Hand-over note, visit to the appliance plant.

They move parts in baskets and on push carts, and want a battery-powered mobile robot that either carries the baskets on a flat deck or goes under a cart and tows it. With the other sites we would build 300 a year.

**Load and pace.** 400 kg, carried or towed. 1 m/s when carrying, at least 0.5 m/s when towing, and a stop within 0.7 m from either speed on level floor. It works an 8-hour shift and recharges by itself within 5 hours.

**Floor.** Indoor concrete. Ramps up to 4% when carrying; door thresholds of 10 mm and joints of 30 mm, loaded or empty. It must turn round in a 1.3 m aisle.

**Carts (they stay as they are).** Two sockets on the centre line, 300 mm apart, bore 32 to 35 mm, lower rims 370 mm above the floor. At least 30 mm must engage. The legs leave 720 mm clear, and the frame ends 250 mm ahead of the front socket.

**Dock (exists).** Two sprung contacts on the centre line, 79 and 126 mm above the floor.

**People.** They walk among the robots, so the plant will assess it to ISO 3691-4. A standing worker must find the orders and the emergency stop between 0.95 and 1.35 m. One person with hand tools must be able to roll a dead, loaded robot aside on the level. The battery must come out without lifting the robot. Their service lift takes 125 kg.

**Money.** Production cost up to 9,000 euros each, and 60,000 euros for all tooling. We are a sheet-metal and machining shop with two welders and no press line.

---

## What the floor and the carts ask

I take the robot at 105 kg, so 505 kg rolls.

- Ramp: 505 × 9.81 × 0.04 = 198 N. Rolling at an assumed 1.5% adds 74 N, so climbing takes 272 N.
- Stop: 0.7 m from 1 m/s needs 0.71 m/s². I aim for 1 m/s² to leave room for reaction time.
- Deck: 3,924 N. One tow pin: 800 N sideways, above anything the wheels can pull or brake.

## Standing, gripping and turning

**1. Two driven wheels in the middle, four castors round them.** The farthest point from the axle's centre is the head's lower front corner, 541 mm ahead and 130 mm aside: a turning circle of 1.11 m. A steered wheel in front with a fixed axle at the rear castors, 324 mm further back, would sweep 1.75 m. Four steered drive wheels would turn as well, but need eight motors, which would strain the 9,000 euros.

**2. The frame stands on the castors, and springs press the drive wheels down.** With rigid wheels, the foot of a 4% ramp would leave them up to 311 × 359 / 670 × 0.04 = 6.7 mm in the air. Mine rise 12 mm and fall 10 mm on swing arms 230 mm long. A spring of 5.1 N/mm, squeezed by 64 mm, gives 325 N; with the drive's own weight each tyre presses with 360 N, loaded or not.

**3. The arms' pivots lie behind the wheels, 78 mm above the floor.** Braking forward then digs the tyres in: at a grip of 0.5 each carries 360 / (1 − 0.5 × 78/230) = 433 N, so the pair brakes with 433 N. With rolling drag that gives 1 m/s² and 0.5 m. Pivots in front would give 308 N and 0.66 m, with almost nothing left for reaction. The price is pull: at a grip of 0.6, about 350 N against the 272 N needed.

**4. Castors with a 35 mm trail and hard, crowned treads.** The lightly pressed drive wheels must swivel loaded castors from a standstill. I estimate 73 to 80 N m for a turn on the spot, of 91 N m available at a grip of 0.6.

**5. Geared motors inside the wheels.** Between arm and battery guide there are 41 mm, too little for a gearmotor on the axle line. Climbing needs 272 / 2 × 0.075 = 10.2 N m a wheel. The motor gives 3.6 N m, so direct drive fails; a planetary stage of 108:24 gives 3.6 × 4.5 × 0.94 = 15 N m, and 40 N m peak. A spring-applied brake of 4 N m on the rotor becomes 18 N m at the wheel, 480 N for the pair, against 198 N on the ramp. The wheel runs on a 6804 and a 6001 bearing; the 6001 takes 300 N of a 450 N wheel load.

## Room for battery and pins

**6. The battery stands between the pins.** The sockets fix the pins at 300 mm. Their bridges are 120 mm long, which leaves 180 mm for a pack 168 mm long. It stands in a well 53 mm off the floor and lifts straight out. 48 V × 30 Ah = 1,440 Wh; at a mean 150 W that is 9.6 h.

**7. A spring lifts each pin, and a motor presses it down.** A driven screw would jam or stall against the cart if it missed the socket. Here the spring pushes with 30 to 60 N and simply waits. A crank of 25 mm throw needs 1.5 N m at most against the spring; the motor gives 3. The 30 mm pin rises from just below the deck to 408 mm. At 800 N, 53.5 mm above its upper bush, it sees 18 MPa. The bridge's corners are welded, since it passes 800 × 181 mm = 145 N m into the walls.

**8. The deck is a screwed-on skin over a tube frame.** A plain 8 mm plate would weigh 33 kg; the 2.5 mm skin weighs 10 kg, about 22 kg with rim and tubes. If all 400 kg bear on one cross beam through points 75 mm either side of the centre, the beam sees about 94 MPa. Four posts carry the frame over a 39.5 mm slot.

## Seeing, stopping and being moved

**9. Two laser scanners look out through that slot,** front left and rear right, so neither deck nor load blocks them. They, the stop button and the bumper act by two channels on a safety relay, which also limits speed: 1 m/s carrying, 0.6 m/s with a pin up, 0.3 m/s in reverse.

**10. The bumper yields 7 mm.** That suffices only at a creep of 0.08 m/s, or 0.05 m/s when towing.

**11. Screen and stop button sit on a mast at the front,** at least 290 mm ahead of the front pin, clear of the cart's frame.

**12. Two long bolts limit the arms' droop and release the robot if a wheel has seized.** From the slot, 2.5 turns push an arm's tail down 3.75 mm; over levers of 45 and 230 mm that is worth 19 mm at the braked wheel: 10 mm take up its droop, and 9 mm lift it off the floor.

## How the shop makes it

- **Frame, body, deck skin, basket stop:** laser-cut, folded, welded, powder coated. Base 6 mm S355, walls 3 mm S235, body 1.5 mm DC01. Pressed panels would eat the tooling money.
- **Deck tubes, mast:** sawn; tapped rails have 3 mm walls.
- **Bumper:** bent tube.
- **Swing arms:** milled 6061-T6. **Rims, covers, pin guides:** turned 6061-T6.
- **Axles, ring gears:** 42CrMo4. **Sun and planets:** 16MnCr5, hobbed and case hardened.
- **Tow pins:** C45, turned, induction hardened, ground.
- **Hatch, bumper guides:** milled acetal.
- **Moulds:** only for the tyre and the ABS head. The head's rounded back is separate, or the core could not leave.
- **Bought:** castors, motor kits, brakes, encoders, bearings, battery, drive, scanners, cameras, computers, pin motors.

## Cables

Motor leads leave through the hollow axles and hang in a loop beside the battery. Two ducts join the pin units and carry the leads front to rear. Head cables run down the mast to one plug in its foot.

## Order of assembly and service

1. Weld and coat the frame; fit stops, upper spring seats and castors.
2. Build the hubs on the bench, clamp them in the arms, pin the arms into their forks.
3. Fit well, electronics, service panel, bumper guides and scanners.
4. Bolt in the joined pin units.
5. Lower the shell; fit bumper and deck frame.
6. Lower and strap the battery; screw on the skin, and the basket stop on top.
7. Plug in and screw down the mast.

With mast and skin off, battery, control board, computer and pin heads lift out. Scanners and safety relay also need deck frame and shell off, the price of a closed body.

## Check against the brief

The model that follows lacks the low scanners asked for below; they, the unknown centre of the baskets' load, and the missing quotes and welding hours hold up its release.

- **400 kg:** met by calculation: the beam's 94 MPa stand against 355 MPa at yield, and two of the 300 kg castors would bear all 505 kg. The load must lie between the castors, and within 160 mm of the axle and 300 mm above the deck to keep all castors down in a stop. A bare deck wouldn't hold it there, so baskets stand between the mast's foot and a stop at the rear, 25 mm high and 805 mm behind the foot: one 500 to 800 mm long keeps its middle within 156 mm of the axle. Two screws free the stop, which must come off before the robot goes under a cart; the screen must ask for that, and its software isn't in the model yet. The plant must still say how long its baskets are, and how high and how far off the middle their load's centre lies has to be worked out.
- **Speeds:** met, 1 and 0.6 m/s against 1 and 0.5; even up the ramp a motor gives 272 × 1 / 2 / 0.94 = 145 W of its 200 W.
- **Stop within 0.7 m:** 0.5 m carrying, 0.45 m towing (at 0.4 m/s²), plus reaction; to be tested. Down a 4% ramp it takes 0.82 m, so it must go slower there. The safety relay doesn't enforce that, so the scanners' forward field is set to 1.2 m: 0.82 m, 0.2 m for a reaction of 0.2 s, which is all that the level stop leaves, and 0.1 m for measuring error make 1.12 m.
- **4% ramp:** met, about 350 N against 272 N at a grip of 0.6, and still over 300 N at the ramp's foot, where the springs slacken by 7 mm.
- **10 mm threshold:** partly missed. Empty, 0.3 m/s does; 400 kg needs 0.9 m/s and a centre at most 200 mm above the deck, so never in reverse. To be tested, also with a cart in tow. Will the plant lay wedges 10 / 0.04 = 250 mm long on both sides, which make it a 4% ramp?
- **30 mm joint:** partly missed, the rest to be tested; a 75 mm castor wheel sinks 3 mm, and with 400 kg on the deck it needs a run-up, since the drive can't pull it out from a standstill. Will the plant fill these joints flush?
- **8 h:** met at 150 W with a new battery; the mean is to be tested. The pack must be replaced once it holds less than 8 × 150 = 1,200 Wh, 83% of new. **Recharge:** 30 Ah / 7.5 A = 4 h, and somewhat more while the computers run, but within 5 h if they take under 7.5 − 30 / 5 = 1.5 A; to be tested.
- **1.3 m aisle:** it sweeps 1.11 m without a cart; with one, the cart's own size decides, which the plant must still give; whether the tyres swivel the loaded castors is to be tested.
- **Carts:** sizes met, with the basket stop off. Deck at 360 mm under rims at 370, 38 mm engaged of 30, 646 mm wide between legs 720 apart, at least 290 mm from the front pin to mast and head against 250. A pin has only 1 mm all round in a 32 mm socket; whether it finds it, or needs a longer taper than its 1 mm chamfer, is to be tested.
- **Dock:** heights met; strips 200 mm long at 79 and 126 mm. The plant must still say whether it gives 7.5 A at the pack's charging voltage, with plus on top.
- **Screen and stop:** met, 1.08 to 1.22 m.
- **Dead robot:** about 74 N once it rolls on the level, but by estimate some 300 N if the loaded castors must first swing round; to be tested. Released by the bolts, it has no brake. So a hand-held 24 V battery comes with the robot: plugged into the charging socket with the main switch off, it frees the wheel brakes only while its button is pressed, at the price of the gears' drag, which is to be tested too. The bolts stay for a seized wheel, and only that one is to be lifted, so that the other keeps its brake.
- **Battery:** met, after mast and skin.
- **125 kg:** met, 105 kg.
- **ISO 3691-4:** missed so far, and to be assessed once the low scanners are in. At speed the bumper only ends the drive; the head camera watches below the scanners' plane, and that is not safety-rated. A safety-rated scanner at each end, low enough to see someone lying down, must trip the safety relay, which needs two more inputs for them; that strains the 9,000 euros, and whether the front one sees past the bumper's hoop must still be checked.
- **9,000 and 60,000 euros:** not costed. Two drives, bought castors, folded sheet and few moulds serve them. Before release, quotes must settle both sums, and the welding hours whether two welders manage 300 a year.

design.py (build123d, millimetres) builds the pieces and their assembly, and ends with product, the parts list, where each made piece names the folder of its shop programs. Its other words: bodies: what moves as one, the first standing still; joins: how the copies of a body hold; joints: a tree, each at 0 in the pose drawn; stops: copies that meet at the end of a range; couples: gears, screws, belts and cables; followers: pushed along until they touch; rolls: how it runs on the floor; springs: their two ends; cables: drawn only; order: each copy with the way it comes from, and how far; show: about six seconds of the product at work; along: threaded on before the wire is fixed; carries: the load of its use; yearly: how many are made in a year; spec: the ratings, loads, sizes and flows of such a product; drives: what moves each axis; tools: tool points with their payload. Part 1 of 5:

FILE: design.py
"""Factory delivery robot for 400 kg, with two towing pins. +x is forward, +y left; the origin lies on the floor under the drive axle."""
import math

from build123d import *


# ---------------------------------------------------------------- body shell
BODY_FRONT, BODY_REAR, BODY_W = 447, -455, 575
BODY_FRONT_R, BODY_REAR_R = 85, 45
BODY_BOTTOM, FRAME_TOP = 65, 269
SHELL_T = 1.5
HOOD_FRONT, HOOD_REAR, HOOD_W, HOOD_R, HOOD_TOP = 298, -351, 320, 4.5, 315  # the wall inside the scanner slot
HOOD_MIDDLE = (HOOD_FRONT + HOOD_REAR) / 2
WALL_TAB, WALL_TAB_BOTTOM, WALL_SCREW_Z = (16, 46, 2), 287, 297  # on the cross beams; they steady that wall's free edge
BEAM_LUG_W, BEAM_LUG_T, BEAM_LUG_Y, BEAM_LUG_BOTTOM = 15, 3, 42, 299
BLANK_Y, BLANK_Z, BLANK_D, BLANK_HOLE = 156, 158, 29, 25
GUARD_Z, GUARD_T, GUARD_OUT, GUARD_FROM_Y, GUARD_TO_Y, GUARD_TO_X = 244, 3, 16, 172, 298, -425
HEADLIGHT_Y, HEADLIGHT_Z, HEADLIGHT_D, HEADLIGHT_THREAD, HEADLIGHT_L, LENS_CROWN = 167, 224, 73, 62, 34, 4
TAIL_Y, TAIL_Z, TAIL_SIZE, TAIL_PITCH = 205, 204, (78, 28, 12), 56
CAMERA_SIZE, CAMERA_PITCH, REAR_CAMERA_Z = (90, 25, 25), 45, 251
LENSES, LENS_D = [(-19, 0), (19, 0)], 7
ANTENNA_AT = (418, -88)
SCANNER_Y, SCANNER_OUT, SCANNER_Z, SCANNER_D = 222, 32, 234, 56  # SCANNER_OUT: from the bulkhead's inner face
SCANNER_SCREWS = [(20 * math.cos(math.radians(a)), 20 * math.sin(math.radians(a))) for a in (0, 120, 240)]
SCANNER_BRACKET_PITCH, SCANNER_BRACKET_DROP = 30, 26
COLLAR_SCREWS = [(28, -48), (-48, 28)]  # from the front scanner's axis
COLLAR_D, COLLAR_T = 70, 3  # it is set to the scanner, and closes the cover's wider hole

# ---------------------------------------------------------------- rear hatch
HATCH_W, HATCH_BOTTOM, HATCH_TOP, HATCH_T, HATCH_R, HATCH_EDGE = 224, 66, 230, 16, 20, 4
DOOR_W, DOOR_BOTTOM, DOOR_TOP, DOOR_T, DOOR_GAP = 188, 140, 201, 8, 1
DOOR_NOTCH_Z, DOOR_NOTCH_HALF, DOOR_LEDGE = 188, 20, 4
DOOR_PIVOT_Z, DOOR_PIN_D, DOOR_PIN_L, DOOR_OPEN = DOOR_BOTTOM + DOOR_T / 2, 3, 26, 101
LOCK_Z, LOCK_D, LOCK_FLAT, LOCK_L, LOCK_CAM = 163, 16, 13.5, 16, 30
CAM_PLAY, CAM_RAMP = 0.3, 0.8  # between the lock's cam and the housing, and its lead-in
BUTTON_Z, BUTTON_D = 207, 16
STRIP_ZS, STRIP_SIZE, STRIP_PROUD, STRIP_SCREW_Y = (126, 79), (200, 20, 8), 2, 70
STRIP_BACK = HATCH_T + STRIP_PROUD - STRIP_SIZE[2]
STRIP_BUSH = [(8, -STRIP_BACK - 0.1, 0), (12, 0, 3.9)], [(4.5, -STRIP_BACK - 0.1, 3.9)]  # lug, bush and strip are clamped metal to metal
LUG_T, LUG_L, LUG_D, STRIP_WASHER_T = 0.8, 18, 5.5, 1
EYE_Y, EYE_Z, EYE_D = 13, 103, 5
EYE_FLANGE, EYE_FLANGE_T = 13, 2  # the skirt shuts it in its seat
POM_PRESS = 0.1  # interference in acetal
HATCH_SCREWS = [(y, z) for y in (-103, 103) for z in (103, 208)]

# ---------------------------------------------------------------- frame
BASE_Z, BASE_T, BASE_FRONT, BASE_REAR, BASE_W = 101, 6, 443, -435, 510
BASE_TOP = BASE_Z + BASE_T
FRAME_T, WALL_Y, FLANGE_Y = 3, 160, 205
FRAME_FRONT, FRAME_REAR = 316, -369  # inner faces of the bulkheads
WELL_L, WELL_BOTTOM = 324, 53
WELL_FLANGE, WELL_PITCH = 24, (350, 220)
TAB_W, TAB_GAP, SIDE_TAB_XS, REAR_TAB_Y = 30, 1, (-120, 105, 250), 140  # they back the skirt against a knock
WHEEL_NOTCH_X, WHEEL_NOTCH_Y, ARM_NOTCH_X = 82, 165, -150
POST_XS, POST_Y, POST_D, POST_TOP, POST_SPIGOT = (306, -359), 188, 20, 303, 10
COVER_SCREWS = [(x, y) for x in (-230, -25, 200) for y in (POST_Y, -POST_Y)]
STUB_X, STUB_T, STUB_Y, STUB_FROM, STUB_TO, STUB_LEG, STUB_BOTTOM = 433, 16, 116, 83, 135, 6, 28
STUB_PITCH = 28

# ---------------------------------------------------------------- castors
# A long trail and hard, crowned treads let the drive wheels swivel the loaded castors from a standstill.
CASTOR_XS, CASTOR_Y, CASTOR_TRAIL = (276, -324), 202, 35
CASTOR_D, CASTOR_TREAD, CASTOR_GAP = 75, 20, 8
CASTOR_CROWN, CASTOR_HEEL = CASTOR_D / 2, 54  # the radius across the tread; the fork's far edge from the axle
CASTOR_PLATE, CASTOR_PITCH = (68, 92, 6), (46, 72)
CASTOR_LEG_XS, CASTOR_LEG_Y, CASTOR_LEG_T, CASTOR_LEG_BOTTOM = (16, 24), 33, 3, 30  # a guard outside each wheel
CASTOR_LEG_CRANK = 10  # the guards lean in to the swivel head

# ---------------------------------------------------------------- drive wheel; z runs outward from the rim's inner face
WHEEL_D, WHEEL_W, WHEEL_Y, RIM_D, RIM_W, TYRE_FROM = 150, 44, 226, 136, 50, 5  # the hub cap runs 7.5 inside the skirt
TYRE_MIDDLE = TYRE_FROM + WHEEL_W / 2
AXLE_Z = WHEEL_D / 2
MODULE, SUN_TEETH, PLANET_TEETH, BACKLASH = 1, 24, 42, 0.08
RING_TEETH, PLANET_R = SUN_TEETH + 2 * PLANET_TEETH, MODULE * (SUN_TEETH + PLANET_TEETH) / 2
PLANET_ANGLES = (0, 120, 240)
GEAR_FROM, GEAR_TO, RING_D = 26.5, 34, 118
STACK_FROM, STACK_TO, STATOR_BORE, STATOR_D, MAGNET_D = 6, 20, 70, 99, 112
CARRIER_FROM, CARRIER_T, HEX_AF, HEX_PRESS = 34.5, 6, 13, 0.05
AXLE_D, SHANK_D, AXLE_FLATS, AXLE_BORE = 20, 19, 16, 9  # bearing and seal pass over the shank without touching
LEAD_HOLE, LEAD_Z, LEAD_ANGLES = 4, -5.5, (0, 90, 180, 270)
COVER_PCD, CAP_PCD, BRAKE_PCD = 128, 36, 50
SLIP, N7 = -0.02, -0.01  # bearing seats: the inner rings stand still and slide on, the outer rings turn and are pressed in
HUB_FLOAT, CARRIER_GAP = 0.2, 1.5  # end float of the wheel on its axle, and room for the carrier's plate to run 8% thick
RIM_WEB = CARRIER_FROM + CARRIER_T + CARRIER_GAP
TYRE_GROOVES, TYRE_GROOVE_D, TYRE_KEY, TYRE_KEYS = ((17, 21), (33, 37)), 132, (6, 2.5), 12  # the tread is keyed into the rim both ways
# Turned pieces are steps of (diameter, from, to): outside, then inside.
# The press seats that carry torque into aluminium have a straight knurl: the axle's 22, the sun's spigot and the ring gear; it is drawn smooth
AXLE = [(SHANK_D, -60, -20.5), (AXLE_D + SLIP, -20.5, -8), (23.5, -8, -3), (22.04, -3, 2), (17.5, 2, 11), (15 + SLIP, 11, RIM_WEB - HUB_FLOAT), (12 + SLIP, RIM_WEB - HUB_FLOAT, RIM_W - 0.5)], [(AXLE_BORE, -60, -3)]
RIM = [(RIM_D, 0, RIM_W)], [(119, 0, 26), (RING_D, 26, GEAR_TO), (112, GEAR_TO, RIM_WEB), (28 + N7, RIM_WEB, RIM_W)]
HUB_COVER = [(42, -19, -11), (96, -11, -3), (RIM_D - 1, -3, 0), (118.95, 0, 2.5)], [(28, -19, -15), (32 + N7, -15, -8), (88, -8, 0), (112, 0, 2.5)]  # dished for the brake
HUB_CAP = [(46, RIM_W, RIM_W + 2.5)], [(20, RIM_W, RIM_W + 0.8)]
STATOR_CARRIER = [(74, -3, STACK_FROM), (STATOR_BORE, STACK_FROM, STACK_TO)], [(22, -3, 2), (64, 2, STACK_TO)]
BELL_WEB, BELL_HUB_D, BELL_HUB_FROM, MAGNET_SEAT = 23.5, 30, 11, MAGNET_D + 0.06
BELL = [(MAGNET_D + 4, STACK_FROM, 26)], [(MAGNET_SEAT, STACK_FROM, BELL_HUB_FROM), (24 + N7, BELL_HUB_FROM, 21), (21, 21, 26)]
SUN = [(21.05, 21.3, 26), (MODULE * (SUN_TEETH + 2), 26, GEAR_TO)], [(15.6, 21.3, GEAR_TO)]
PLANET = [(MODULE * (PLANET_TEETH + 2), GEAR_FROM, GEAR_TO)], [(17, GEAR_FROM, 27.5), (19 + N7, 27.5, GEAR_TO)]
RING = [(RING_D + 0.09, GEAR_FROM, GEAR_TO)], [(MODULE * (RING_TEETH - 2), GEAR_FROM, GEAR_TO)]
PLANET_PIN = [(8 + SLIP, 27.5, 33.5), (11, 33.5, CARRIER_FROM), (8.03, CARRIER_FROM, CARRIER_FROM + CARRIER_T)], []

# ---------------------------------------------------------------- suspension
# The body stands on its four castors. Each drive wheel leads on a swing arm, and a spring presses it down with 360 N, loaded or not.
# At a grip of 0.6 the wheels pull 350 N with all castors down, and going forward they take the brakes' 480 N, because the arms dig in.
# A load stands steady anywhere between the castors; 400 kg within 160 of the axle and 300 over the deck keep them all down in a stop.
# It carries 400 kg on ramps of 5%, and tows them on level floors.
# A 10 mm step is taken at 0.3 m/s empty, and at 0.9 m/s with 400 kg whose centre is up to 200 over the deck.
ARM_Y, ARM_W, ARM_BLOCK, ARM_TAIL = 187, 36, 28, -286
BLOCK_UP, ARM_TOP, ARM_UNDER, TAIL_UNDER = 25, 17, -10, 10  # heights from the axle
ARM_STEPS, ARM_RISE = (-68, -78), -236  # where the outline turns
PIVOT_X, PIVOT_UP, PIVOT_D, PIVOT_BOSS, BUSH_D = -230, 3, 16, 12, 18
PIVOT_Z, BUMP, DROOP = AXLE_Z + PIVOT_UP, 3, 2.5  # degrees: the wheel rises 12 and falls 10; the foot or crest of a 5% ramp takes 8
FORK_T, FORK_L, FORK_INSIDE = 5, 48, ARM_W + 2.6
FORK_HALF = FORK_INSIDE / 2 + FORK_T
PIVOT_RIB_W = 62  # two ribs carry each fork's load into the wall
CLAMP_T, CLAMP_PITCH = 10, (35, 18)
BUFFER_D, BUFFER_H, BUFFER_STUD, SEAT_T, SEAT_SIZE = 20, 15, 10, 4, (56, 48, 44)  # brackets hold the rubber stops and the springs
BUFFER_X = -56
BUFFER_Z = round(PIVOT_Z + (BLOCK_UP - PIVOT_UP) / math.cos(math.radians(BUMP)) + (BUFFER_X + BUFFER_D / 2 - PIVOT_X) * math.tan(math.radians(BUMP)) + BUFFER_H, 2)
ARM_SPRING = dict(wire=4, outer=40, active_coils=11, free_length=154, fitted_length=90)  # 5.1 N/mm, 325 N over the axle
SPRING_FLANGE, SPRING_SEAT_H, SPRING_THREAD = 3, 10, 12
SPRING_SEAT = [(ARM_SPRING["outer"], 0, SPRING_FLANGE), (31, SPRING_FLANGE, SPRING_SEAT_H)], [(6.6, 0, SPRING_SEAT_H)]
SPRING_FOOT = AXLE_Z + BLOCK_UP + SPRING_FLANGE
SPRING_TOP = SPRING_FOOT + ARM_SPRING["fitted_length"]
STOP_BRACKETS = [(0, SPRING_TOP + SPRING_FLANGE), (BUFFER_X, BUFFER_Z)]  # x, and the underside
# The droop bolt stops the arm's tail, and is the hand release for a seized wheel: with a 16 mm spanner in the scanner slot, 2.5 turns at 5 N m lift the braked wheel 9 off the floor,
# and a dead robot rolls on its castors. It is turned back until its two locked nuts meet the wall's flange.
DROOP_X, DROOP_BOLT, DROOP_HEAD, DROOP_NUT_H, DROOP_TURNS = -275, (10, 180, 8.8), (16, 6.4), 5, 2.8  # ISO 4017: thread, length and tip
DROOP_TIP = round(PIVOT_Z + (ARM_TOP - PIVOT_UP) / math.cos(math.radians(DROOP)) + (PIVOT_X - DROOP_X + DROOP_BOLT[2] / 2) * math.tan(math.radians(DROOP)), 2)
DROOP_SPOTS, DROOP_HOLE, DROOP_OPENING = [(DROOP_X, ARM_Y), (DROOP_X, -ARM_Y)], 12.5, 24  # in the wall's flange and the top cover
PIVOT_PIN = [(PIVOT_D - 0.04, -FORK_HALF - 4, FORK_HALF - 5), (PIVOT_D + 0.04, FORK_HALF - 4, FORK_HALF), (22, FORK_HALF, FORK_HALF + 3)], []  # knurled under the head
PIVOT_GROOVE = (15.2, -FORK_HALF - 1.7, -FORK_HALF - 0.6)  # DIN 471 16 x 1

# ---------------------------------------------------------------- towing pins; heights are from the floor
PIN_XS, PIN_D, PIN_TOP, PIN_STROKE, PIN_OPENING = (100, -200), 30, 408, 50, 75
BRIDGE_TOP, BRIDGE_L, BRIDGE_H, BRIDGE_PITCH, BRIDGE_SCREW_Z = 212, 120, 28, 80, 194
BRIDGE_HALF = WALL_Y - FRAME_T - 0.25  # its screws draw the walls in to it
HOUSING_T, HOUSING_L, HOUSING_INSIDE, HOUSING_FOOT, HOUSING_TOP = 4, 88, 53, 85, 314
HOUSING_PITCH, GUIDE_PITCH, MOTOR_PITCH = (72, 146), 42, 31  # NEMA 17 face
FOLLOWER_TOP, FOLLOWER_T, TONGUE_W, TONGUE_SLOT = 290, 6, 10, 10.8
ROLLER_D, ROLLER_STUD, CRANK_T, CRANK_Y = 16, (6, 16, 8), 10, 34.5  # cam follower CF6: the stud's diameter, length and thread
CRANK_THROW = PIN_STROKE / 2
CRANK_Z = FOLLOWER_TOP + ROLLER_D / 2 - CRANK_THROW
SENSOR_X, SENSOR_L = 27, 60
SENSOR_ZS = (FOLLOWER_TOP - FOLLOWER_T / 2, FOLLOWER_TOP - FOLLOWER_T / 2 - PIN_STROKE)
TOW_PIN = [(24.95, 280, FOLLOWER_TOP), (PIN_D - 0.05, FOLLOWER_TOP, PIN_TOP)], [(16.5, 280, 385)]
TOW_PIN_GROOVE = (23.9, FOLLOWER_TOP - FOLLOWER_T - 1.3, FOLLOWER_TOP - FOLLOWER_T)  # DIN 471 25 x 1.2
PIN_GUIDE = [(44, FOLLOWER_TOP + 0.5, HOUSING_TOP), (74, HOUSING_TOP, 337), (46, 337, 345)], [(34, FOLLOWER_TOP + 0.5, 340), (38, 340, 345)]
PIN_ROD = [(10.5, BRIDGE_TOP, 330)], []
PIN_SPRING = dict(wire=1.6, outer=15, active_coils=46, free_length=223, fitted_length=385 - BRIDGE_TOP)  # 30 N up, 60 N down

# ---------------------------------------------------------------- deck
DECK_FRONT, DECK_REAR, DECK_W, DECK_FRONT_R, DECK_REAR_R = 450, -457, 580, 87, 47
DECK_TOP, DECK_T, DECK_BOTTOM, DECK_RIM_T = 360, 2.5, 310, 2
DECK_UNDER = DECK_TOP - DECK_T
RAIL, RAIL_WALL, RAIL_R, BEAM_H = 30, 2, 3, 40
RAIL_GAP = 4  # the inner rails stiffen the skin, end this short of the beams and lift off with it
TAPPED_RAIL, RIM_GAP = (RAIL, RAIL, 3, 4.5), 2  # the rails that take screws have a thicker wall; sponge pads fill the gap to the rim
SIDE_RAIL_Y, SIDE_RAIL_XS, INNER_RAIL_Y = DECK_W / 2 - DECK_RIM_T - RIM_GAP - RAIL / 2, (-390, 350), 75
RAIL_Z, BEAM_Z = DECK_UNDER - RAIL / 2, DECK_UNDER - BEAM_H / 2
BEARER_T, BEARER_W, BEARER_FRONT, RIB_Y, RIB_T = 6, 184, 446, 42, 6
EDGE_SCREW_XS, EDGE_SCREW_Y, FRONT_SCREW_X, REAR_SCREW_X = (209, -320), 268, 385, -438
DECK_SCREWS = [(x, s * y) for x, y in [*((x, EDGE_SCREW_Y) for x in EDGE_SCREW_XS), (FRONT_SCREW_X, INNER_RAIL_Y), (REAR_SCREW_X, INNER_RAIL_Y)] for s in (1, -1)]
RIM_SCREW_XS, RIM_SCREW_Z, RIM_SLOT = (204, -252), 344, 5.4
SONAR_Y, SONAR_Z, SONAR_D, SONAR_FACE, SONAR_L = 108, 328, 16, 19, 18
POST_CAP = [(30, 300, DECK_UNDER - BEAM_H)], [(POST_D + 0.3, 300, POST_TOP), (9, POST_TOP, DECK_UNDER - BEAM_H)]
POST = [(POST_SPIGOT - 0.2, FRAME_TOP - FRAME_T, FRAME_TOP), (POST_D, FRAME_TOP, POST_TOP)], []
CABLE_HOLE, BEAM_HOLE_Z, SONAR_WAY = 24, 335, SONAR_Z + 2
BASKET_STOP, BASKET_STOP_X = (26, 180, 25, 3), -406  # length, width, height and sheet; baskets stand between its face and the mast's foot, and it comes off for towing
BASKET_STOP_SCREWS = [(BASKET_STOP_X - 15, s * 40) for s in (1, -1)]
MAST_SOCKET_L, MAST_PLUG_L = 14, 40  # GX20 under the mast's foot: below and above the bearer's top

# ---------------------------------------------------------------- mast and head; the head's x runs across, y up the screen, z out of it
MAST_X, MAST, SLEEVE, SLEEVE_BOTTOM = 423, (40, 80, 2, 15), (45, 85, 2, 17.5), 1063  # depth, width, wall, corner
FOOT_SIZE, FOOT_R, FOOT_PITCH, FOOT_POCKET = (48, 180, 20), 10, (28, 150), (34, 120, 14)
FOOT_TOP = DECK_TOP + FOOT_SIZE[2]
GUSSET_W, GUSSET_H, GUSSET_T = 38, 80, 4
SLEEVE_SCREWS = [(y, z) for y in (-11, 11) for z in (1116, 1147)]
HEAD_X, HEAD_Z, HEAD_LEAN = 490, 1147, 35
HEAD_W, HEAD_H, HEAD_D, HEAD_R, HEAD_WALL, HEAD_EDGE, CHIN_ANGLE, HEAD_DRAFT = 261, 180, 58, 12, 3, 1.5, 15, 1
GLASS_SIZE, GLASS_UP, PANEL_SIZE, GLASS_LEDGE = (256, 168, 2), 3, (232, 148, 7), 2.2  # 10.1 inch display
PLATE_T, PLATE_SCREWS = 3, [(x, y) for x in (-105, 105) for y in (-86, 66)]
PLATE_Z, PLATE_OUTLINE = PLATE_T - HEAD_D, (-112, 112, -92, 76, 6)  # its inner face; left, right, bottom, top, corner
HEAD_SEAM, BACK_R = 49, 8.5  # the rounded back is a moulding of its own, or the core could not leave
BACK_LEDGE_T, BACK_OPENING = 2.5, (-100, 100, -80, 60, 5)
BOSS_D, BOSS_H, BOSS_Z, INSERT_HOLE = 9, 12, -HEAD_SEAM - 1, (5, 9.5)  # the bosses' ends locate the back
BOSS_RIB_T, BOSS_DRAFT, RIB_ROOT_R, HEAD_INSIDE_R, SHUT_OFF_DRAFT = 1.6, 0.55, 0.8, HEAD_WALL / 2, 4
GLASS_PLAY = 0.3
TABLET_SCREWS, TABLET_STANDOFF = [(x, y) for x in (-92, 92) for y in (-31, 44)], 15
TABLET_Z = PLATE_Z + TABLET_STANDOFF
STOP_X, STOP_DEPTH, WINDOW_DEPTH, WINDOW_SIZE = 98, 27, 33, (92, 26, 3)
CAMERA_BEHIND, CHIN_BRACKET_T, CHIN_SCREWS = 4, 2, [(-20, -52), (20, -52)]
LEAN, CHIN, DRAFT = math.radians(HEAD_LEAN), math.radians(CHIN_ANGLE), math.radians(HEAD_DRAFT)
MAST_TOP = HEAD_Z + ((HEAD_X - MAST_X) * math.cos(LEAN) - HEAD_D) / math.sin(LEAN)  # where the mast's axis meets the head plate
SLEEVE_SHIFT = (SLEEVE[0] - MAST[0]) / 2 - SLEEVE[2]  # the screws draw the rear walls together
PLATE_HOLE_Y = (HEAD_X - MAST_X) * math.sin(LEAN) + (MAST_TOP - HEAD_Z) * math.cos(LEAN)

# ---------------------------------------------------------------- bumper
BUMPER_X, BUMPER_Y, BUMPER_Z, BUMPER_R, BUMPER_END = 468, 305, 103, 102, 361  # the tube's centre line
BUMPER_TUBE, BUMPER_EDGE = (20, 20, 1.5, 3), (8, 3)  # width, height, wall, corner; the rubber edge's thickness and corner
BUMPER_TOP, BUMPER_UNDER, BUMPER_TRAVEL = BUMPER_Z + BUMPER_TUBE[1] / 2, BUMPER_Z - BUMPER_TUBE[1] / 2, 7
HOOP_D, HOOP_WALL, HOOP_FOOT_Y, HOOP_Z, HOOP_LEAN, HOOP_R, HOOP_SUNK = 19, 1.5, 149, 173.5, 10, 38, 3
HOOP_PLATE_W, HOOP_PLATE_T = 172, 2
SPACER_D, SPACER_L = 8, BUMPER_TUBE[1] - BUMPER_TUBE[2]  # keeps the screws from crushing the tube
SHOE_Y, SHOE_T, SHOE_W, SHOE_X, SHOE_PITCH = 162.5, 5, 45, 435, 75
# The plungers lie midway between bar and hoop and are guided over 82: friction takes a third of a push at most, and 60 N trips a switch.
PLUNGER_Z, PLUNGER_SIDE, FEELER_SIDE, SHOE_TOP = 135, -10, 12, 149  # the sides are across from the shoe's middle
BLOCK_FROM, BLOCK_TO, BLOCK_W, BLOCK_LAND, BLOCK_FLOOR, BLOCK_PITCH = 335, 417, 60, 18, 8, (26, 48)
FEELER_D, FEELER_L, FEELER_OUT, FEELER_PIN = 12, 50, 8, (6, 17)  # the switch opens after 1.5 of its 8 mm
PLUNGER_SLOT = (13.5, 12)  # across and high: a blow at one corner swings the bar without jamming it
PLUNGER = [(18, BLOCK_FROM - 4, BLOCK_FROM), (11.8, BLOCK_FROM, SHOE_X)], []
BUMPER_SPRING = dict(wire=1.2, outer=15.5, active_coils=5, free_length=30, fitted_length=SHOE_X - BLOCK_TO)  # 17 N each

# ---------------------------------------------------------------- electrics
BATTERY_SIZE, BATTERY_X, HANDLE_SIZE = (168, 250, 210), sum(PIN_XS) / 2, (20, 120, 32, 8)  # it stands between the pin bridges; the handle's width, span, height and thickness
WELL_FLOOR = WELL_BOTTOM + FRAME_T
BATTERY_TOP = WELL_FLOOR + BATTERY_SIZE[2]
STRAP_T, STRAP_W, STRAP_PITCH, STRAP_END = 2, 30, (210, 210), 9
PAD_L, PAD_FREE, PAD_T = 150, 6, 4  # the foam is squeezed by a third
STRAP_H = BATTERY_TOP + PAD_T + STRAP_T - BRIDGE_TOP
PACK_GUIDE_X, PACK_GUIDE_H, PACK_GUIDE_FOOT, PACK_GUIDE_PITCH = -15, 40, 154, (80, 294)
TRAY_X, TRAY_L, TRAY_HALF, TRAY_H, TRAY_T, TRAY_PITCH = 228, 124, 132, 25, 3, (100, 292)  # all of it lies under the deck's opening
TRAY_TOP = BASE_TOP + TRAY_H
BOARD_Y, BOARD_SIZE, BOARD_PITCH, BOARD_STANDOFF = 62, (120, 110, 1.6), (110, 100), 10
BOARD_Z = TRAY_TOP - TRAY_T + BOARD_STANDOFF
COMPUTER_Y, COMPUTER_SIZE, COMPUTER_PITCH, PORT_Z = -59, (110, 100, 48), (70, 112), 164
PLUGS = {"supply": (-42, 46), "drive": (-27, 46), "charge": (-14, 46), "tail": (-2, 46), "dock": (12, 46), "button": (25, 46), "safety": (39, 46), "remote": (26, 21), "battery": (38, -8), "stop": (38, -20), "loop": (38, -32),
         "front up": (-43, -46), "front down": (-31, -46), "rear up": (-19, -46), "rear down": (-7, -46), "rear sonar": (7, -46), "front sonar": (22, -46), "computer": (37, -46),
         "front pin": (-54, -16), "rear pin": (-54, 16), "left lamp": (54, 12), "right lamp": (54, -12)}  # on the control board
LUG_Z, BLOCK_TOP, DRIVE_BLOCK = 146, 152, (-34, 0, 15, 90)  # the power terminals
PACK_PLUG_AT, PACK_PLUG_L, PACK_PLUG_PITCH, PACK_SOCKET, PACK_LEADS_UP = (-48, -60), 40, 46, (34, 14, 14), 32  # the plug on the battery's top
UNITS = {"drive": ((-228, 0), [(x, y) for x in (-35, 35) for y in (-80, 80)]), "contactor": ((-318, 112), [(-28, 0), (28, 0)]), "precharge": ((-318, 58), [(-32, 0), (32, 0)]),
         "relay": ((-318, 5), [(-23, 0), (23, 0)]), "converter": ((-318, -90), [(0, -43), (0, 43)]),
         "router": ((378, -88), [(-35, 0), (35, 0)]), "safety": ((378, 88), [(-35, 0), (35, 0)])}  # place on the base plate and screw holes
UNIT_SCREWS = [(x + u, y + v) for (x, y), screws in UNITS.values() for u, v in screws]
SPEAKER_X, SPEAKER_PITCH, SPEAKER_CUT = 380, 53, 61
PANEL_X, PANEL_W, PANEL_TOP, PANEL_T, PANEL_SCREW_X, PANEL_PITCH = -412, 190, 198, 2, -392, 174
SWITCH_Y, SWITCH_Z, SWITCH_PITCH, SOCKET_Y, RELEASE_Y = 52, 170, 42, -48, -22
MAIN_FUSE_Y, MAIN_FUSE_D, MAIN_FUSE_L = 8, 24, 55
HOLDER_Y, HOLDER_ZS, HOLDER_D, HOLDER_L = -74, (183, 157), 15, 37  # fuses of the converter and of the charging line
DUCT_Y, DUCT_SIZE = 143.5, (420, 25, 37.5)

# ---------------------------------------------------------------- standard sizes
PITCH = {3: 0.5, 4: 0.7, 5: 0.8, 6: 1, 8: 1.25, 10: 1.5}
CLEAR = {3: 3.4, 4: 4.5, 5: 5.5, 6: 6.6, 8: 9, 10: 11}
CAP_HEAD = {3: (5.5, 2.5), 4: (7, 3), 5: (8.5, 4), 6: (10, 5), 8: (13, 6)}  # ISO 4762: head, key
BUTTON_HEAD = {3: (5.7, 1.65, 2), 4: (7.6, 2.2, 2.5), 5: (9.5, 2.75, 3), 6: (10.5, 3.3, 4)}  # ISO 7380: head, height, key
CLINCH = {4: (5.4, 7.9, 2), 5: (6.4, 8.7, 2), 6: (8.7, 11, 4)}  # self-clinching nuts: hole, body, height
SINK_D = 6.8  # countersink for ISO 10642 M3
BEARINGS = {"6804": (20, 23.8, 32, 7), "6802": (15, 17.9, 24, 5), "6001": (12, 17.1, 28, 8), "698": (8, 11.5, 19, 6)}  # bore, inner ring, outside, width
EDGE = 0.4  # lead-in on turned edges
UP, DOWN = (Align.CENTER, Align.CENTER, Align.MIN), (Align.CENTER, Align.CENTER, Align.MAX)
X, Y, Z, MX, MY, MZ = (1, 0, 0), (0, 1, 0), (0, 0, 1), (-1, 0, 0), (0, -1, 0), (0, 0, -1)
SIDES = (1, -1)


# ================================================================ sketches and features
def grid(pitch, x=0, y=0):
    return [(x + i * pitch[0] / 2, y + j * pitch[1] / 2) for i in SIDES for j in SIDES]


def circle_of(d, count, start=0):
    return [(d / 2 * math.cos(a), d / 2 * math.sin(a)) for a in (math.radians(start + 360 * k / count) for k in range(count))]


def facing(origin, normal, across=None):
    return Plane(origin, x_dir=across or (Y if abs(normal[0]) > 0.5 else X), z_dir=normal)


def level(z):
    return Plane.XY.offset(z)


def rounded(*corners):
    """A polygon of (x, y) or (x, y, radius)."""
    with BuildSketch() as sketch:
        Polygon(*[c[:2] for c in corners], align=None)
        for c in corners:
            if len(c) > 2:
                fillet(sketch.vertices().sort_by_distance((c[0], c[1], 0))[0], c[2])
    return sketch.sketch


def window(x0, x1, y0, y1, r):
    return rounded((x0, y0, r), (x1, y0, r), (x1, y1, r), (x0, y1, r))


def plan(rear, front, width, rear_r, front_r, inset=0):
    half = width / 2 - inset
    return rounded((rear + inset, -half, rear_r - inset), (front - inset, -half, front_r - inset), (front - inset, half, front_r - inset), (rear + inset, half, rear_r - inset))


def body_plan(inset=0):
    return plan(BODY_REAR, BODY_FRONT, BODY_W, BODY_REAR_R, BODY_FRONT_R, inset)


def deck_plan(inset=0):
    return plan(DECK_REAR, DECK_FRONT, DECK_W, DECK_REAR_R, DECK_FRONT_R, inset)


def hood_plan(inset=0):
    return plan(HOOD_REAR, HOOD_FRONT, HOOD_W, HOOD_R, HOOD_R, inset)


def folded(t, *line, inside=None):
    """The section of a sheet along its middle line: right angles, inside radius t unless given."""
    left, right, r = [], [], inside or t
    for k, p in enumerate(line):
        ways = [(Vector(b) - Vector(a)).normalized() for a, b in zip(line[max(k - 1, 0):k + 1], line[max(k - 1, 0) + 1:k + 2])]
        u, v = -sum(w.Y for w in ways) * t / 2, sum(w.X for w in ways) * t / 2
        radii = [(), ()] if len(ways) < 2 else [(r,), (r + t,)][::1 if ways[0].cross(ways[1]).Z > 0 else -1]
        left.append((p[0] + u, p[1] + v, *radii[0]))
        right.append((p[0] - u, p[1] - v, *radii[1]))
    return rounded(*right, *left[::-1])


def channel(t, width, height):
    """A U of these outside sizes, its back on y = 0."""
    half, way = (width - t) / 2, math.copysign(t / 2, height)
    return folded(t, (-half, height), (-half, way), (half, way), (half, height))


def hat(t, inside, height, foot):
    """A hat section that stands on y = 0: half the width inside, height over all, half the width over the feet."""
    leg = inside + t / 2
    return folded(t, (-foot, t / 2), (-leg, t / 2), (-leg, height - t / 2), (leg, height - t / 2), (leg, t / 2), (foot, t / 2))


def box_tube(w, h, wall, r):
    with BuildSketch() as sketch:
        RectangleRounded(w, h, r)
        RectangleRounded(w - 2 * wall, h - 2 * wall, r - wall, mode=Mode.SUBTRACT)
    return sketch.sketch


def oblong(length, width, x=0, y=0):
    with BuildSketch() as sketch:
        with Locations((x, y)):
            SlotOverall(length, width)
    return sketch.sketch


def disc(d):
    with BuildSketch() as sketch:
        Circle(d / 2)
    return sketch.sketch


def cut(plane, sketch, depth):
    extrude(plane * sketch, amount=depth, dir=-plane.z_dir, mode=Mode.SUBTRACT)


def holes(plane, spots, d, depth):
    with BuildSketch() as sketch:
        with Locations(*spots):
            Circle(d / 2)
    cut(plane, sketch.sketch, depth)


def creases(solid):
    """The edges where two faces meet at an angle."""
    normals = {}
    for face in solid.faces():
        for edge in face.edges():
            normals.setdefault(edge, []).append(face.normal_at(edge @ 0.5))
    return ShapeList(edge for edge, sides in normals.items() if sides[0].get_angle(sides[-1]) > 14)


def blind_threads(plane, spots, m, depth):
    """Tapped to depth, drilled two pitches deeper."""
    holes(plane, spots, m, depth)
    holes(plane, spots, round(m - PITCH[m] + 0.01, 1), depth + 2 * PITCH[m])


def stepped(steps, outward, edge=EDGE):
    """(radius, z) along a row of steps, with a chamfer on each edge that stands out."""
    line = []
    for k, (d, z0, z1) in enumerate(steps):
        for z, way, other in ((z0, 1, k - 1), (z1, -1, k + 1)):
            drop = (d - steps[other][0]) / 2 * outward if 0 <= other < len(steps) else math.inf
            c = min(edge, (z1 - z0) / 4, drop / 2) if drop > 0.45 and d else 0
            line += [(d / 2 - outward * c, z), (d / 2, z + way * c)][::way] if c else [(d / 2, z)]
    return line


def bore_steps(outside, inside):
    low, high = outside[0][1], outside[-1][2]
    if not inside:
        return [(0, low, high)]
    return [(0, low, inside[0][1])] * (inside[0][1] > low) + inside + [(0, inside[-1][2], high)] * (inside[-1][2] < high)


def turned(outside, inside=(), edge=EDGE):
    """The half section of a turned piece, in the XZ plane."""
    return Plane.XZ * rounded(*stepped(outside, 1, edge), *stepped(bore_steps(outside, inside), -1, min(edge, EDGE))[::-1])


def band(inner, outer, z0, z1):
    """The half section of a plain ring."""
    return Plane.XZ * rounded((inner / 2, z0), (outer / 2, z0), (outer / 2, z1), (inner / 2, z1))


def tooth_corners(teeth, high, deep, thinner):
    """One involute flank of 20 degrees, root to tip, as (radius, angle from the tooth's middle)."""
    pitch = MODULE * teeth / 2
    base, tip, root = pitch * math.cos(math.radians(20)), pitch + high * MODULE, pitch - deep * MODULE
    involute = lambda r: math.tan(a := math.acos(min(base / r, 1))) - a
    half = (math.pi * MODULE / 2 - thinner) / (2 * pitch) + involute(pitch)
    low = max(root, base)
    return [(r, half - involute(r)) for r in [root] * (root < low) + [low, (low + tip) / 2, tip]]


def gear(teeth, high=1, deep=1.25, thinner=BACKLASH, start=0):
    flank, step = tooth_corners(teeth, high, deep, thinner), 2 * math.pi / teeth
    spot = lambda r, a: (r * math.cos(a), r * math.sin(a))
    edges = []
    for middle in (step * (k + start) for k in range(teeth)):
        up, down = ([spot(r, middle + way * a) for r, a in flank] for way in (-1, 1))
        edges += [Edge.make_three_point_arc(*side[-3:]) for side in (up, down)]
        edges += [Edge.make_line(*side[:2]) for side in (up, down) if len(side) > 3]
        edges += [Edge.make_line(up[-1], down[-1]), Edge.make_line(down[0], spot(flank[0][0], middle + step - flank[0][1]))]
    with BuildSketch() as sketch:
        add(Face(Wire(edges)))
    return sketch.sketch


def hexagon(af):
    with BuildSketch() as sketch:
        RegularPolygon(af / 2, 6, major_radius=False)
    return sketch.sketch


# ================================================================ frame
def base_threads():
    """Tapped holes of the base plate, by size."""
    return {10: DROOP_SPOTS,
            6: [p for x in CASTOR_XS for s in SIDES for p in grid(CASTOR_PITCH, x, s * CASTOR_Y)] + grid(WELL_PITCH),
            5: BLOCK_SCREWS,
            4: [*UNIT_SCREWS, *grid(TRAY_PITCH, TRAY_X), *((PANEL_SCREW_X, s * PANEL_PITCH / 2) for s in SIDES)],
            3: grid((SPEAKER_PITCH, SPEAKER_PITCH), SPEAKER_X)}


STUB_SCREWS = [(STUB_X, s * ((STUB_FROM + STUB_TO) / 2 + i * STUB_PITCH / 2)) for s in SIDES for i in SIDES]
BLOCK_SCREWS = [p for s in SIDES for p in grid(BLOCK_PITCH, (BLOCK_FROM + BLOCK_TO) / 2, s * SHOE_Y)]
PACK_GUIDE_SCREWS = grid(PACK_GUIDE_PITCH, PACK_GUIDE_X)


def make_base_plate():
    top, reach, bay = level(BASE_T), SHELL_T + TAB_GAP, BATTERY_SIZE[0] / 2 + 2
    with BuildPart() as plate:
        extrude(plan(BASE_REAR, BASE_FRONT, BASE_W, 30, 60), amount=BASE_T)
        cut(top, window(BATTERY_X - bay, BATTERY_X + bay, -PACK_GUIDE_FOOT, PACK_GUIDE_FOOT, 4), BASE_T)  # the battery stands in here
        cut(top, window(BATTERY_X + bay + 16, WELL_L / 2 - 8, 20 - WALL_Y, WALL_Y - 20, 12), BASE_T)  # lightening
        for s in SIDES:
            for x in SIDE_TAB_XS:
                extrude(window(x - TAB_W / 2, x + TAB_W / 2, s * (BASE_W / 2 - 10), s * (BODY_W / 2 - reach), 5), amount=BASE_T, dir=Z)
            extrude(window(BODY_REAR + reach, BASE_REAR + 10, s * REAR_TAB_Y - TAB_W / 2, s * REAR_TAB_Y + TAB_W / 2, 5), amount=BASE_T, dir=Z)
            cut(top, window(-WHEEL_NOTCH_X, WHEEL_NOTCH_X, s * WHEEL_NOTCH_Y, s * BASE_W, 6), BASE_T)
            cut(top, window(ARM_NOTCH_X, 0, s * WHEEL_NOTCH_Y, s * (2 * ARM_Y - WHEEL_NOTCH_Y), 6), BASE_T)
            cut(top, window(SHOE_X - BUMPER_TRAVEL, BODY_FRONT + 10, s * (SHOE_Y - SHOE_W / 2 - 4), s * (SHOE_Y + SHOE_W / 2 + 4), 2), BASE_T)  # the bumper's stop
            for x0, x1, y0, y1 in ((100, 235, 175, 238), (-290, -160, 230, BASE_W), (-420, -385, 115, 235)):  # lightening
                cut(top, window(x0, x1, s * y0, s * y1, 12), BASE_T)
        cut(top, window(TRAY_X - 50, TRAY_X + 50, -105, 105, 12), BASE_T)  # cooling air for the tray
        holes(top, [(SPEAKER_X, 0)], SPEAKER_CUT, BASE_T)
        holes(top, STUB_SCREWS, CLEAR[5], BASE_T)
        for m, spots in base_threads().items():
            holes(top, spots, m, BASE_T)
    return plate.part


def make_battery_well():
    height, relief = BASE_Z - WELL_BOTTOM, 3 * FRAME_T
    with BuildPart() as well:
        extrude(facing((0, 0, height), Y) * hat(FRAME_T, WELL_L / 2 - FRAME_T, height, WELL_L / 2 + WELL_FLANGE), amount=WALL_Y - relief, both=True)
        extrude(Plane.YZ * channel(FRAME_T, 2 * WALL_Y, height - 1), amount=WELL_L / 2 - relief, both=True)
        for s in SIDES:
            cut(level(height), window(-20, 14, s * (WALL_Y - relief - 1), s * (WALL_Y + relief), 3), height)  # the motor cables rise and fall here
        holes(level(FRAME_T), PACK_GUIDE_SCREWS, CLINCH[5][0], FRAME_T)
        holes(level(height), grid(WELL_PITCH), CLEAR[6], FRAME_T)
    return well.part


def side_wall(side):
    height, out = FRAME_TOP - BASE_TOP, facing((0, 0, 0), MY)
    with BuildPart() as wall:
        extrude(Plane.YZ.offset(FRAME_REAR) * folded(FRAME_T, (-FRAME_T / 2, 0), (-FRAME_T / 2, height - FRAME_T / 2), (FLANGE_Y - WALL_Y, height - FRAME_T / 2)), amount=FRAME_FRONT - FRAME_REAR)
        for x0, x1, z1 in ((185, 290, 130), (-350, -310, 130), (-190, -100, 60), (60, 160, 60)):  # lightening and air
            cut(out.offset(FRAME_T), window(x0, x1, 25, z1, 12), FRAME_T)
        holes(out.offset(FRAME_T), [(x + i * BRIDGE_PITCH / 2, BRIDGE_SCREW_Z - BASE_TOP) for x in PIN_XS for i in SIDES], CLEAR[6], FRAME_T)
        holes(level(height), [(x, POST_Y - WALL_Y) for x in POST_XS], POST_SPIGOT, FRAME_T)
        holes(level(height), [(x, y - WALL_Y) for x, y in COVER_SCREWS if y > 0], CLINCH[4][0], FRAME_T)
        holes(level(height), [(DROOP_X, ARM_Y - WALL_Y)], DROOP_HOLE, FRAME_T)
        if side < 0:
            mirror(about=Plane.XZ, mode=Mode.REPLACE)
    return wall.part


def make_left_wall():
    return side_wall(1)


def make_right_wall():
    return side_wall(-1)


SCANNER_BRACKET_SCREWS = [(SCANNER_Y + s * SCANNER_BRACKET_PITCH / 2, SCANNER_Z - SCANNER_BRACKET_DROP - BASE_TOP) for s in SIDES]


def make_bulkhead():
    top, height = level(FRAME_T), FRAME_TOP - BASE_TOP - 1  # the shell lies on the walls only
    with BuildPart() as plate:
        extrude(rounded((-BASE_W / 2, 0), (BASE_W / 2, 0), (BASE_W / 2, height - COLLAR_T, 6), (FLANGE_Y - 6, height - COLLAR_T), (FLANGE_Y - 6 - COLLAR_T, height),
                        (COLLAR_T + 6 - FLANGE_Y, height), (6 - FLANGE_Y, height - COLLAR_T), (-BASE_W / 2, height - COLLAR_T, 6)), amount=FRAME_T)
        cut(top, window(-128, 128, 20, 138, 15), FRAME_T)  # cable way
        for s in SIDES:
            cut(top, window(s * 180, s * 235, 20, 78, 12), FRAME_T)  # lightening
        holes(top, SCANNER_BRACKET_SCREWS, CLINCH[5][0], FRAME_T)
    return plate.part


def make_pivot_rib():
    height = FRAME_TOP - FRAME_T - BASE_TOP
    with BuildPart() as rib:
        extrude(rounded((0, 5), (5, 0), (PIVOT_RIB_W, 0), (FLANGE_Y - WALL_Y - 2, height), (5, height), (0, height - 5)), amount=FRAME_T / 2, both=True)
    return rib.part


def make_stop_bracket():
    length, reach, height = SEAT_SIZE
    with BuildPart() as bracket:
        extrude(Plane.XZ.offset(-reach) * channel(SEAT_T, length, height), amount=reach)
        extrude(Plane.YZ * rounded((8, height), (reach, 4 * SEAT_T), (reach, height)), amount=length, both=True, mode=Mode.SUBTRACT)
        holes(level(SEAT_T), [(0, ARM_Y - WALL_Y)], 6, SEAT_T)
    return bracket.part


def make_deck_post():
    with BuildPart() as post:
        revolve(turned(*POST), Axis.Z)
        blind_threads(level(POST_TOP), [(0, 0)], 8, 16)
    return post.part


def make_front_stub():
    middle, leg, step = (STUB_FROM + STUB_TO) / 2, STUB_LEG / 2, WELL_BOTTOM - BASE_Z
    half, y = (STUB_TO - STUB_FROM) / 2, STUB_Y - middle
    with BuildPart() as stub:
        extrude(rounded((-half, 0), (-half, step), (y - leg, step, 3.5), (y - leg, STUB_BOTTOM - BASE_Z), (y + leg, STUB_BOTTOM - BASE_Z), (y + leg, step, 3.5), (half, step), (half, 0)), amount=STUB_T / 2, both=True)
        blind_threads(facing((0, 0, 0), Y), [(s * STUB_PITCH / 2, 0) for s in SIDES], 5, 13)
    return stub.part

def make_scanner_bracket():
    out = SCANNER_OUT - FRAME_T
    with BuildPart() as bracket:
        extrude(Plane.XZ * folded(3, (1.5 - out, -SCANNER_BRACKET_DROP - 11), (1.5 - out, -1.5), (out, -1.5)), amount=SCANNER_D / 2, both=True)
        holes(Plane.XY, SCANNER_SCREWS, CLEAR[3], 3)
        holes(Plane.XY, [(0, 0)], 14, 3)  # cable
        holes(Plane.YZ.offset(3 - out), [(s * SCANNER_BRACKET_PITCH / 2, -SCANNER_BRACKET_DROP) for s in SIDES], CLEAR[5], 3)
    return bracket.part


# ================================================================ suspension
ARM_FOOT = 0.5 - AXLE_FLATS / 2  # the clamp bears on the axle, half a millimetre off the arm


def make_swing_arm():
    with BuildPart() as arm:
        extrude(rounded((ARM_BLOCK, ARM_FOOT), (ARM_BLOCK, BLOCK_UP, 3), (ARM_STEPS[0], BLOCK_UP, 5), (ARM_STEPS[1], ARM_TOP, 12), (ARM_TAIL, ARM_TOP, 3),
                        (ARM_TAIL, TAIL_UNDER, 3), (ARM_RISE, ARM_UNDER, 20), (ARM_STEPS[1], ARM_UNDER, 20), (ARM_STEPS[0], ARM_FOOT, 20)), amount=ARM_W / 2, both=True)
        with Locations((0, AXLE_FLATS / 2, 0)):
            Box(SHANK_D + 0.1, AXLE_D, ARM_W, align=(Align.CENTER, Align.MAX, Align.CENTER), mode=Mode.SUBTRACT)
        with Locations((PIVOT_X, PIVOT_UP, 0)):
            Hole(BUSH_D / 2)
        blind_threads(facing((0, ARM_FOOT, 0), MY), grid(CLAMP_PITCH), 6, 14)
        blind_threads(facing((0, BLOCK_UP, 0), Y), [(0, 0)], 6, SPRING_THREAD)
    return arm.part


def make_suspension_spring():
    return coil(ARM_SPRING)


def make_spring_seat():
    with BuildPart() as seat:
        revolve(turned(*SPRING_SEAT), Axis.Z)
    return seat.part


def make_droop_bolt():
    (m, length, tip), (af, head) = DROOP_BOLT, DROOP_HEAD
    with BuildPart() as bolt:
        revolve(Plane.XZ * rounded((0, -length), (tip / 2, -length), (m / 2, (m - tip) / 2 - length), (m / 2, 0), (0, 0)), Axis.Z)
        extrude(hexagon(af), amount=head)
    return bolt.part


def make_bump_stop():
    with BuildPart() as buffer:
        revolve(turned([(BUFFER_D, -BUFFER_H, 0), (6, 0, BUFFER_STUD)], edge=0), Axis.Z)
    return buffer.part


def make_axle_clamp():
    with BuildPart() as clamp:
        extrude(window(-ARM_BLOCK, ARM_BLOCK, -ARM_W / 2, ARM_W / 2, 4), amount=CLAMP_T)
        holes(level(CLAMP_T), grid(CLAMP_PITCH), CLEAR[6], CLAMP_T)
    return clamp.part


def make_pivot_fork():
    drop = PIVOT_Z - BASE_Z
    with BuildPart() as fork:
        extrude(Plane.YZ * channel(FORK_T, 2 * FORK_HALF, drop - PIVOT_BOSS - 1), amount=FORK_L / 2, both=True)
        fillet(fork.edges().filter_by(Axis.Y).group_by(Axis.Z)[0], 10)
        holes(Plane.XZ.offset(FORK_HALF), [(0, drop)], PIVOT_D, 2 * FORK_HALF)
    return fork.part


def make_pivot_pin():
    with BuildPart() as pin:
        revolve(turned(*PIVOT_PIN), Axis.Z)
        revolve(band(PIVOT_GROOVE[0], PIVOT_D + 1, *PIVOT_GROOVE[1:]), Axis.Z, mode=Mode.SUBTRACT)
    return pin.part


def coil(spring):
    with BuildPart() as tube:
        revolve(band(spring["outer"] - 2 * spring["wire"], spring["outer"], 0, spring["fitted_length"]), Axis.Z)
    return tube.part


# ================================================================ geared hub motor
FLATS_MIDDLE, FLATS_L = ARM_Y - WHEEL_Y, ARM_W + 0.2
HEX_TO = AXLE[0][-1][1]


def make_axle():
    with BuildPart() as axle:
        revolve(turned(*AXLE), Axis.Z)
        with Locations(*[(0, s * (AXLE_FLATS / 2 + 2), FLATS_MIDDLE) for s in SIDES]):
            Box(AXLE_D, 4, FLATS_L, mode=Mode.SUBTRACT)
        with BuildSketch(level(CARRIER_FROM)):
            Circle(AXLE_D / 2)
            RegularPolygon((HEX_AF + HEX_PRESS) / 2, 6, major_radius=False, mode=Mode.SUBTRACT)
        extrude(amount=HEX_TO - CARRIER_FROM, mode=Mode.SUBTRACT)  # the planet carrier's seat
        for plane in (Plane.XZ, Plane.YZ):
            holes(plane.offset(AXLE_D), [(0, LEAD_Z)], LEAD_HOLE, 2 * AXLE_D)  # the leads come out here
    return axle.part


TYRE_KEY_PLANES = [Plane((x, y, TYRE_MIDDLE), x_dir=Z, z_dir=(x, y, 0)) for x, y in circle_of(RIM_D, TYRE_KEYS, 15)]


def tyre_key():
    """A drilled pocket with its point, from 1 above the rim."""
    r, deep = TYRE_KEY[0] / 2, TYRE_KEY[1]
    with BuildPart() as key:
        revolve(Plane.XZ * rounded((0, 1), (r, 1), (r, -deep), (0, -deep - 0.6 * r)), Axis.Z)
    return key.part


def make_rim():
    key = tyre_key()
    with BuildPart() as rim:
        revolve(turned(*RIM), Axis.Z)
        for groove in TYRE_GROOVES:
            revolve(band(TYRE_GROOVE_D, RIM_D + 1, *groove), Axis.Z, mode=Mode.SUBTRACT)
        with Locations(*TYRE_KEY_PLANES):
            add(key, mode=Mode.SUBTRACT)
        blind_threads(facing((0, 0, 0), MZ), circle_of(COVER_PCD, 6), 3, 8)
        holes(level(RIM_W), circle_of(CAP_PCD, 6), 3, RIM_W - RIM_WEB)
    return rim.part


def tyre_section():
    r, inner, outer = WHEEL_D / 2, TYRE_FROM, TYRE_FROM + WHEEL_W
    with BuildSketch(Plane.XZ) as section:
        with BuildLine():
            ThreePointArc((r - 0.6, inner + 5), (r, TYRE_MIDDLE), (r - 0.6, outer - 5))
            Polyline((r - 0.6, outer - 5), (r - 4, outer), (RIM_D / 2, outer), (RIM_D / 2, inner), (r - 4, inner), (r - 0.6, inner + 5))
        make_face()
    return section.sketch


def make_tyre():
    key = tyre_key()
    with BuildPart() as tyre:
        revolve(tyre_section(), Axis.Z)
        for groove in TYRE_GROOVES:
            revolve(band(TYRE_GROOVE_D, RIM_D + 1, *groove), Axis.Z)
        with Locations(*TYRE_KEY_PLANES):
            add(key)
    return tyre.part


def make_hub_cover():
    with BuildPart() as cover:
        revolve(turned(*HUB_COVER), Axis.Z)
        holes(Plane.XY, circle_of(COVER_PCD, 6), CLEAR[3], 3)
    return cover.part


def make_hub_cap():
    with BuildPart() as cap:
        revolve(turned(*HUB_CAP), Axis.Z)
        with Locations(level(HUB_CAP[0][0][2])), Locations(*circle_of(CAP_PCD, 6)):
            CounterSinkHole(CLEAR[3] / 2, SINK_D / 2, counter_sink_angle=90)
    return cap.part


GROOVE_ANGLE, GROOVE_R, GROOVE_D = 60, 31, 6  # the encoder's lead passes outside the brake in a groove of the stator carrier


def in_groove(r):
    return circle_of(2 * r, 1, GROOVE_ANGLE)[0]


LEAD_WAYS = [(0, BRAKE_PCD / 2), in_groove(GROOVE_R + 0.5)]  # brake and encoder


def make_stator_carrier():
    web = level(STATOR_CARRIER[1][0][2])
    with BuildPart() as carrier:
        revolve(turned(*STATOR_CARRIER), Axis.Z)
        holes(web, circle_of(BRAKE_PCD, 3), CLEAR[3], 5)
        holes(level(STACK_TO), [in_groove(GROOVE_R)], GROOVE_D, STACK_TO - web.origin.Z)
        holes(web, LEAD_WAYS, LEAD_HOLE, 5)
    return carrier.part


def make_rotor_bell():
    with BuildPart() as bell:
        revolve(turned(*BELL), Axis.Z)
        revolve(band(BELL_HUB_D, MAGNET_SEAT, BELL_HUB_FROM, STACK_TO), Axis.Z, mode=Mode.SUBTRACT)
        revolve(band(BELL_HUB_D, MAGNET_D - 2, STACK_TO, BELL_WEB), Axis.Z, mode=Mode.SUBTRACT)
    return bell.part


def make_sun_gear():
    with BuildPart() as sun:
        extrude(level(SUN[0][1][1]) * gear(SUN_TEETH), amount=GEAR_TO - SUN[0][1][1])
        revolve(band(0, *SUN[0][0]), Axis.Z)
        revolve(turned(*SUN, edge=0.2), Axis.Z, mode=Mode.INTERSECT)
    return sun.part


def make_planet_gear():
    with BuildPart() as planet:
        extrude(level(GEAR_FROM) * gear(PLANET_TEETH), amount=GEAR_TO - GEAR_FROM)
        revolve(turned(PLANET[0]), Axis.Z, mode=Mode.INTERSECT)  # the teeth's ends lead into the ring
        revolve(Plane.XZ * rounded((0, GEAR_FROM), *stepped(PLANET[1], -1, 0.2), (0, GEAR_TO)), Axis.Z, mode=Mode.SUBTRACT)
    return planet.part


def ring_teeth():
    return gear(RING_TEETH, high=1.25, deep=0.9, thinner=-BACKLASH, start=0.5)


def make_ring_gear():
    with BuildPart() as ring:
        revolve(turned(*RING), Axis.Z)
        cut(level(GEAR_TO), ring_teeth(), GEAR_TO - GEAR_FROM)
    return ring.part
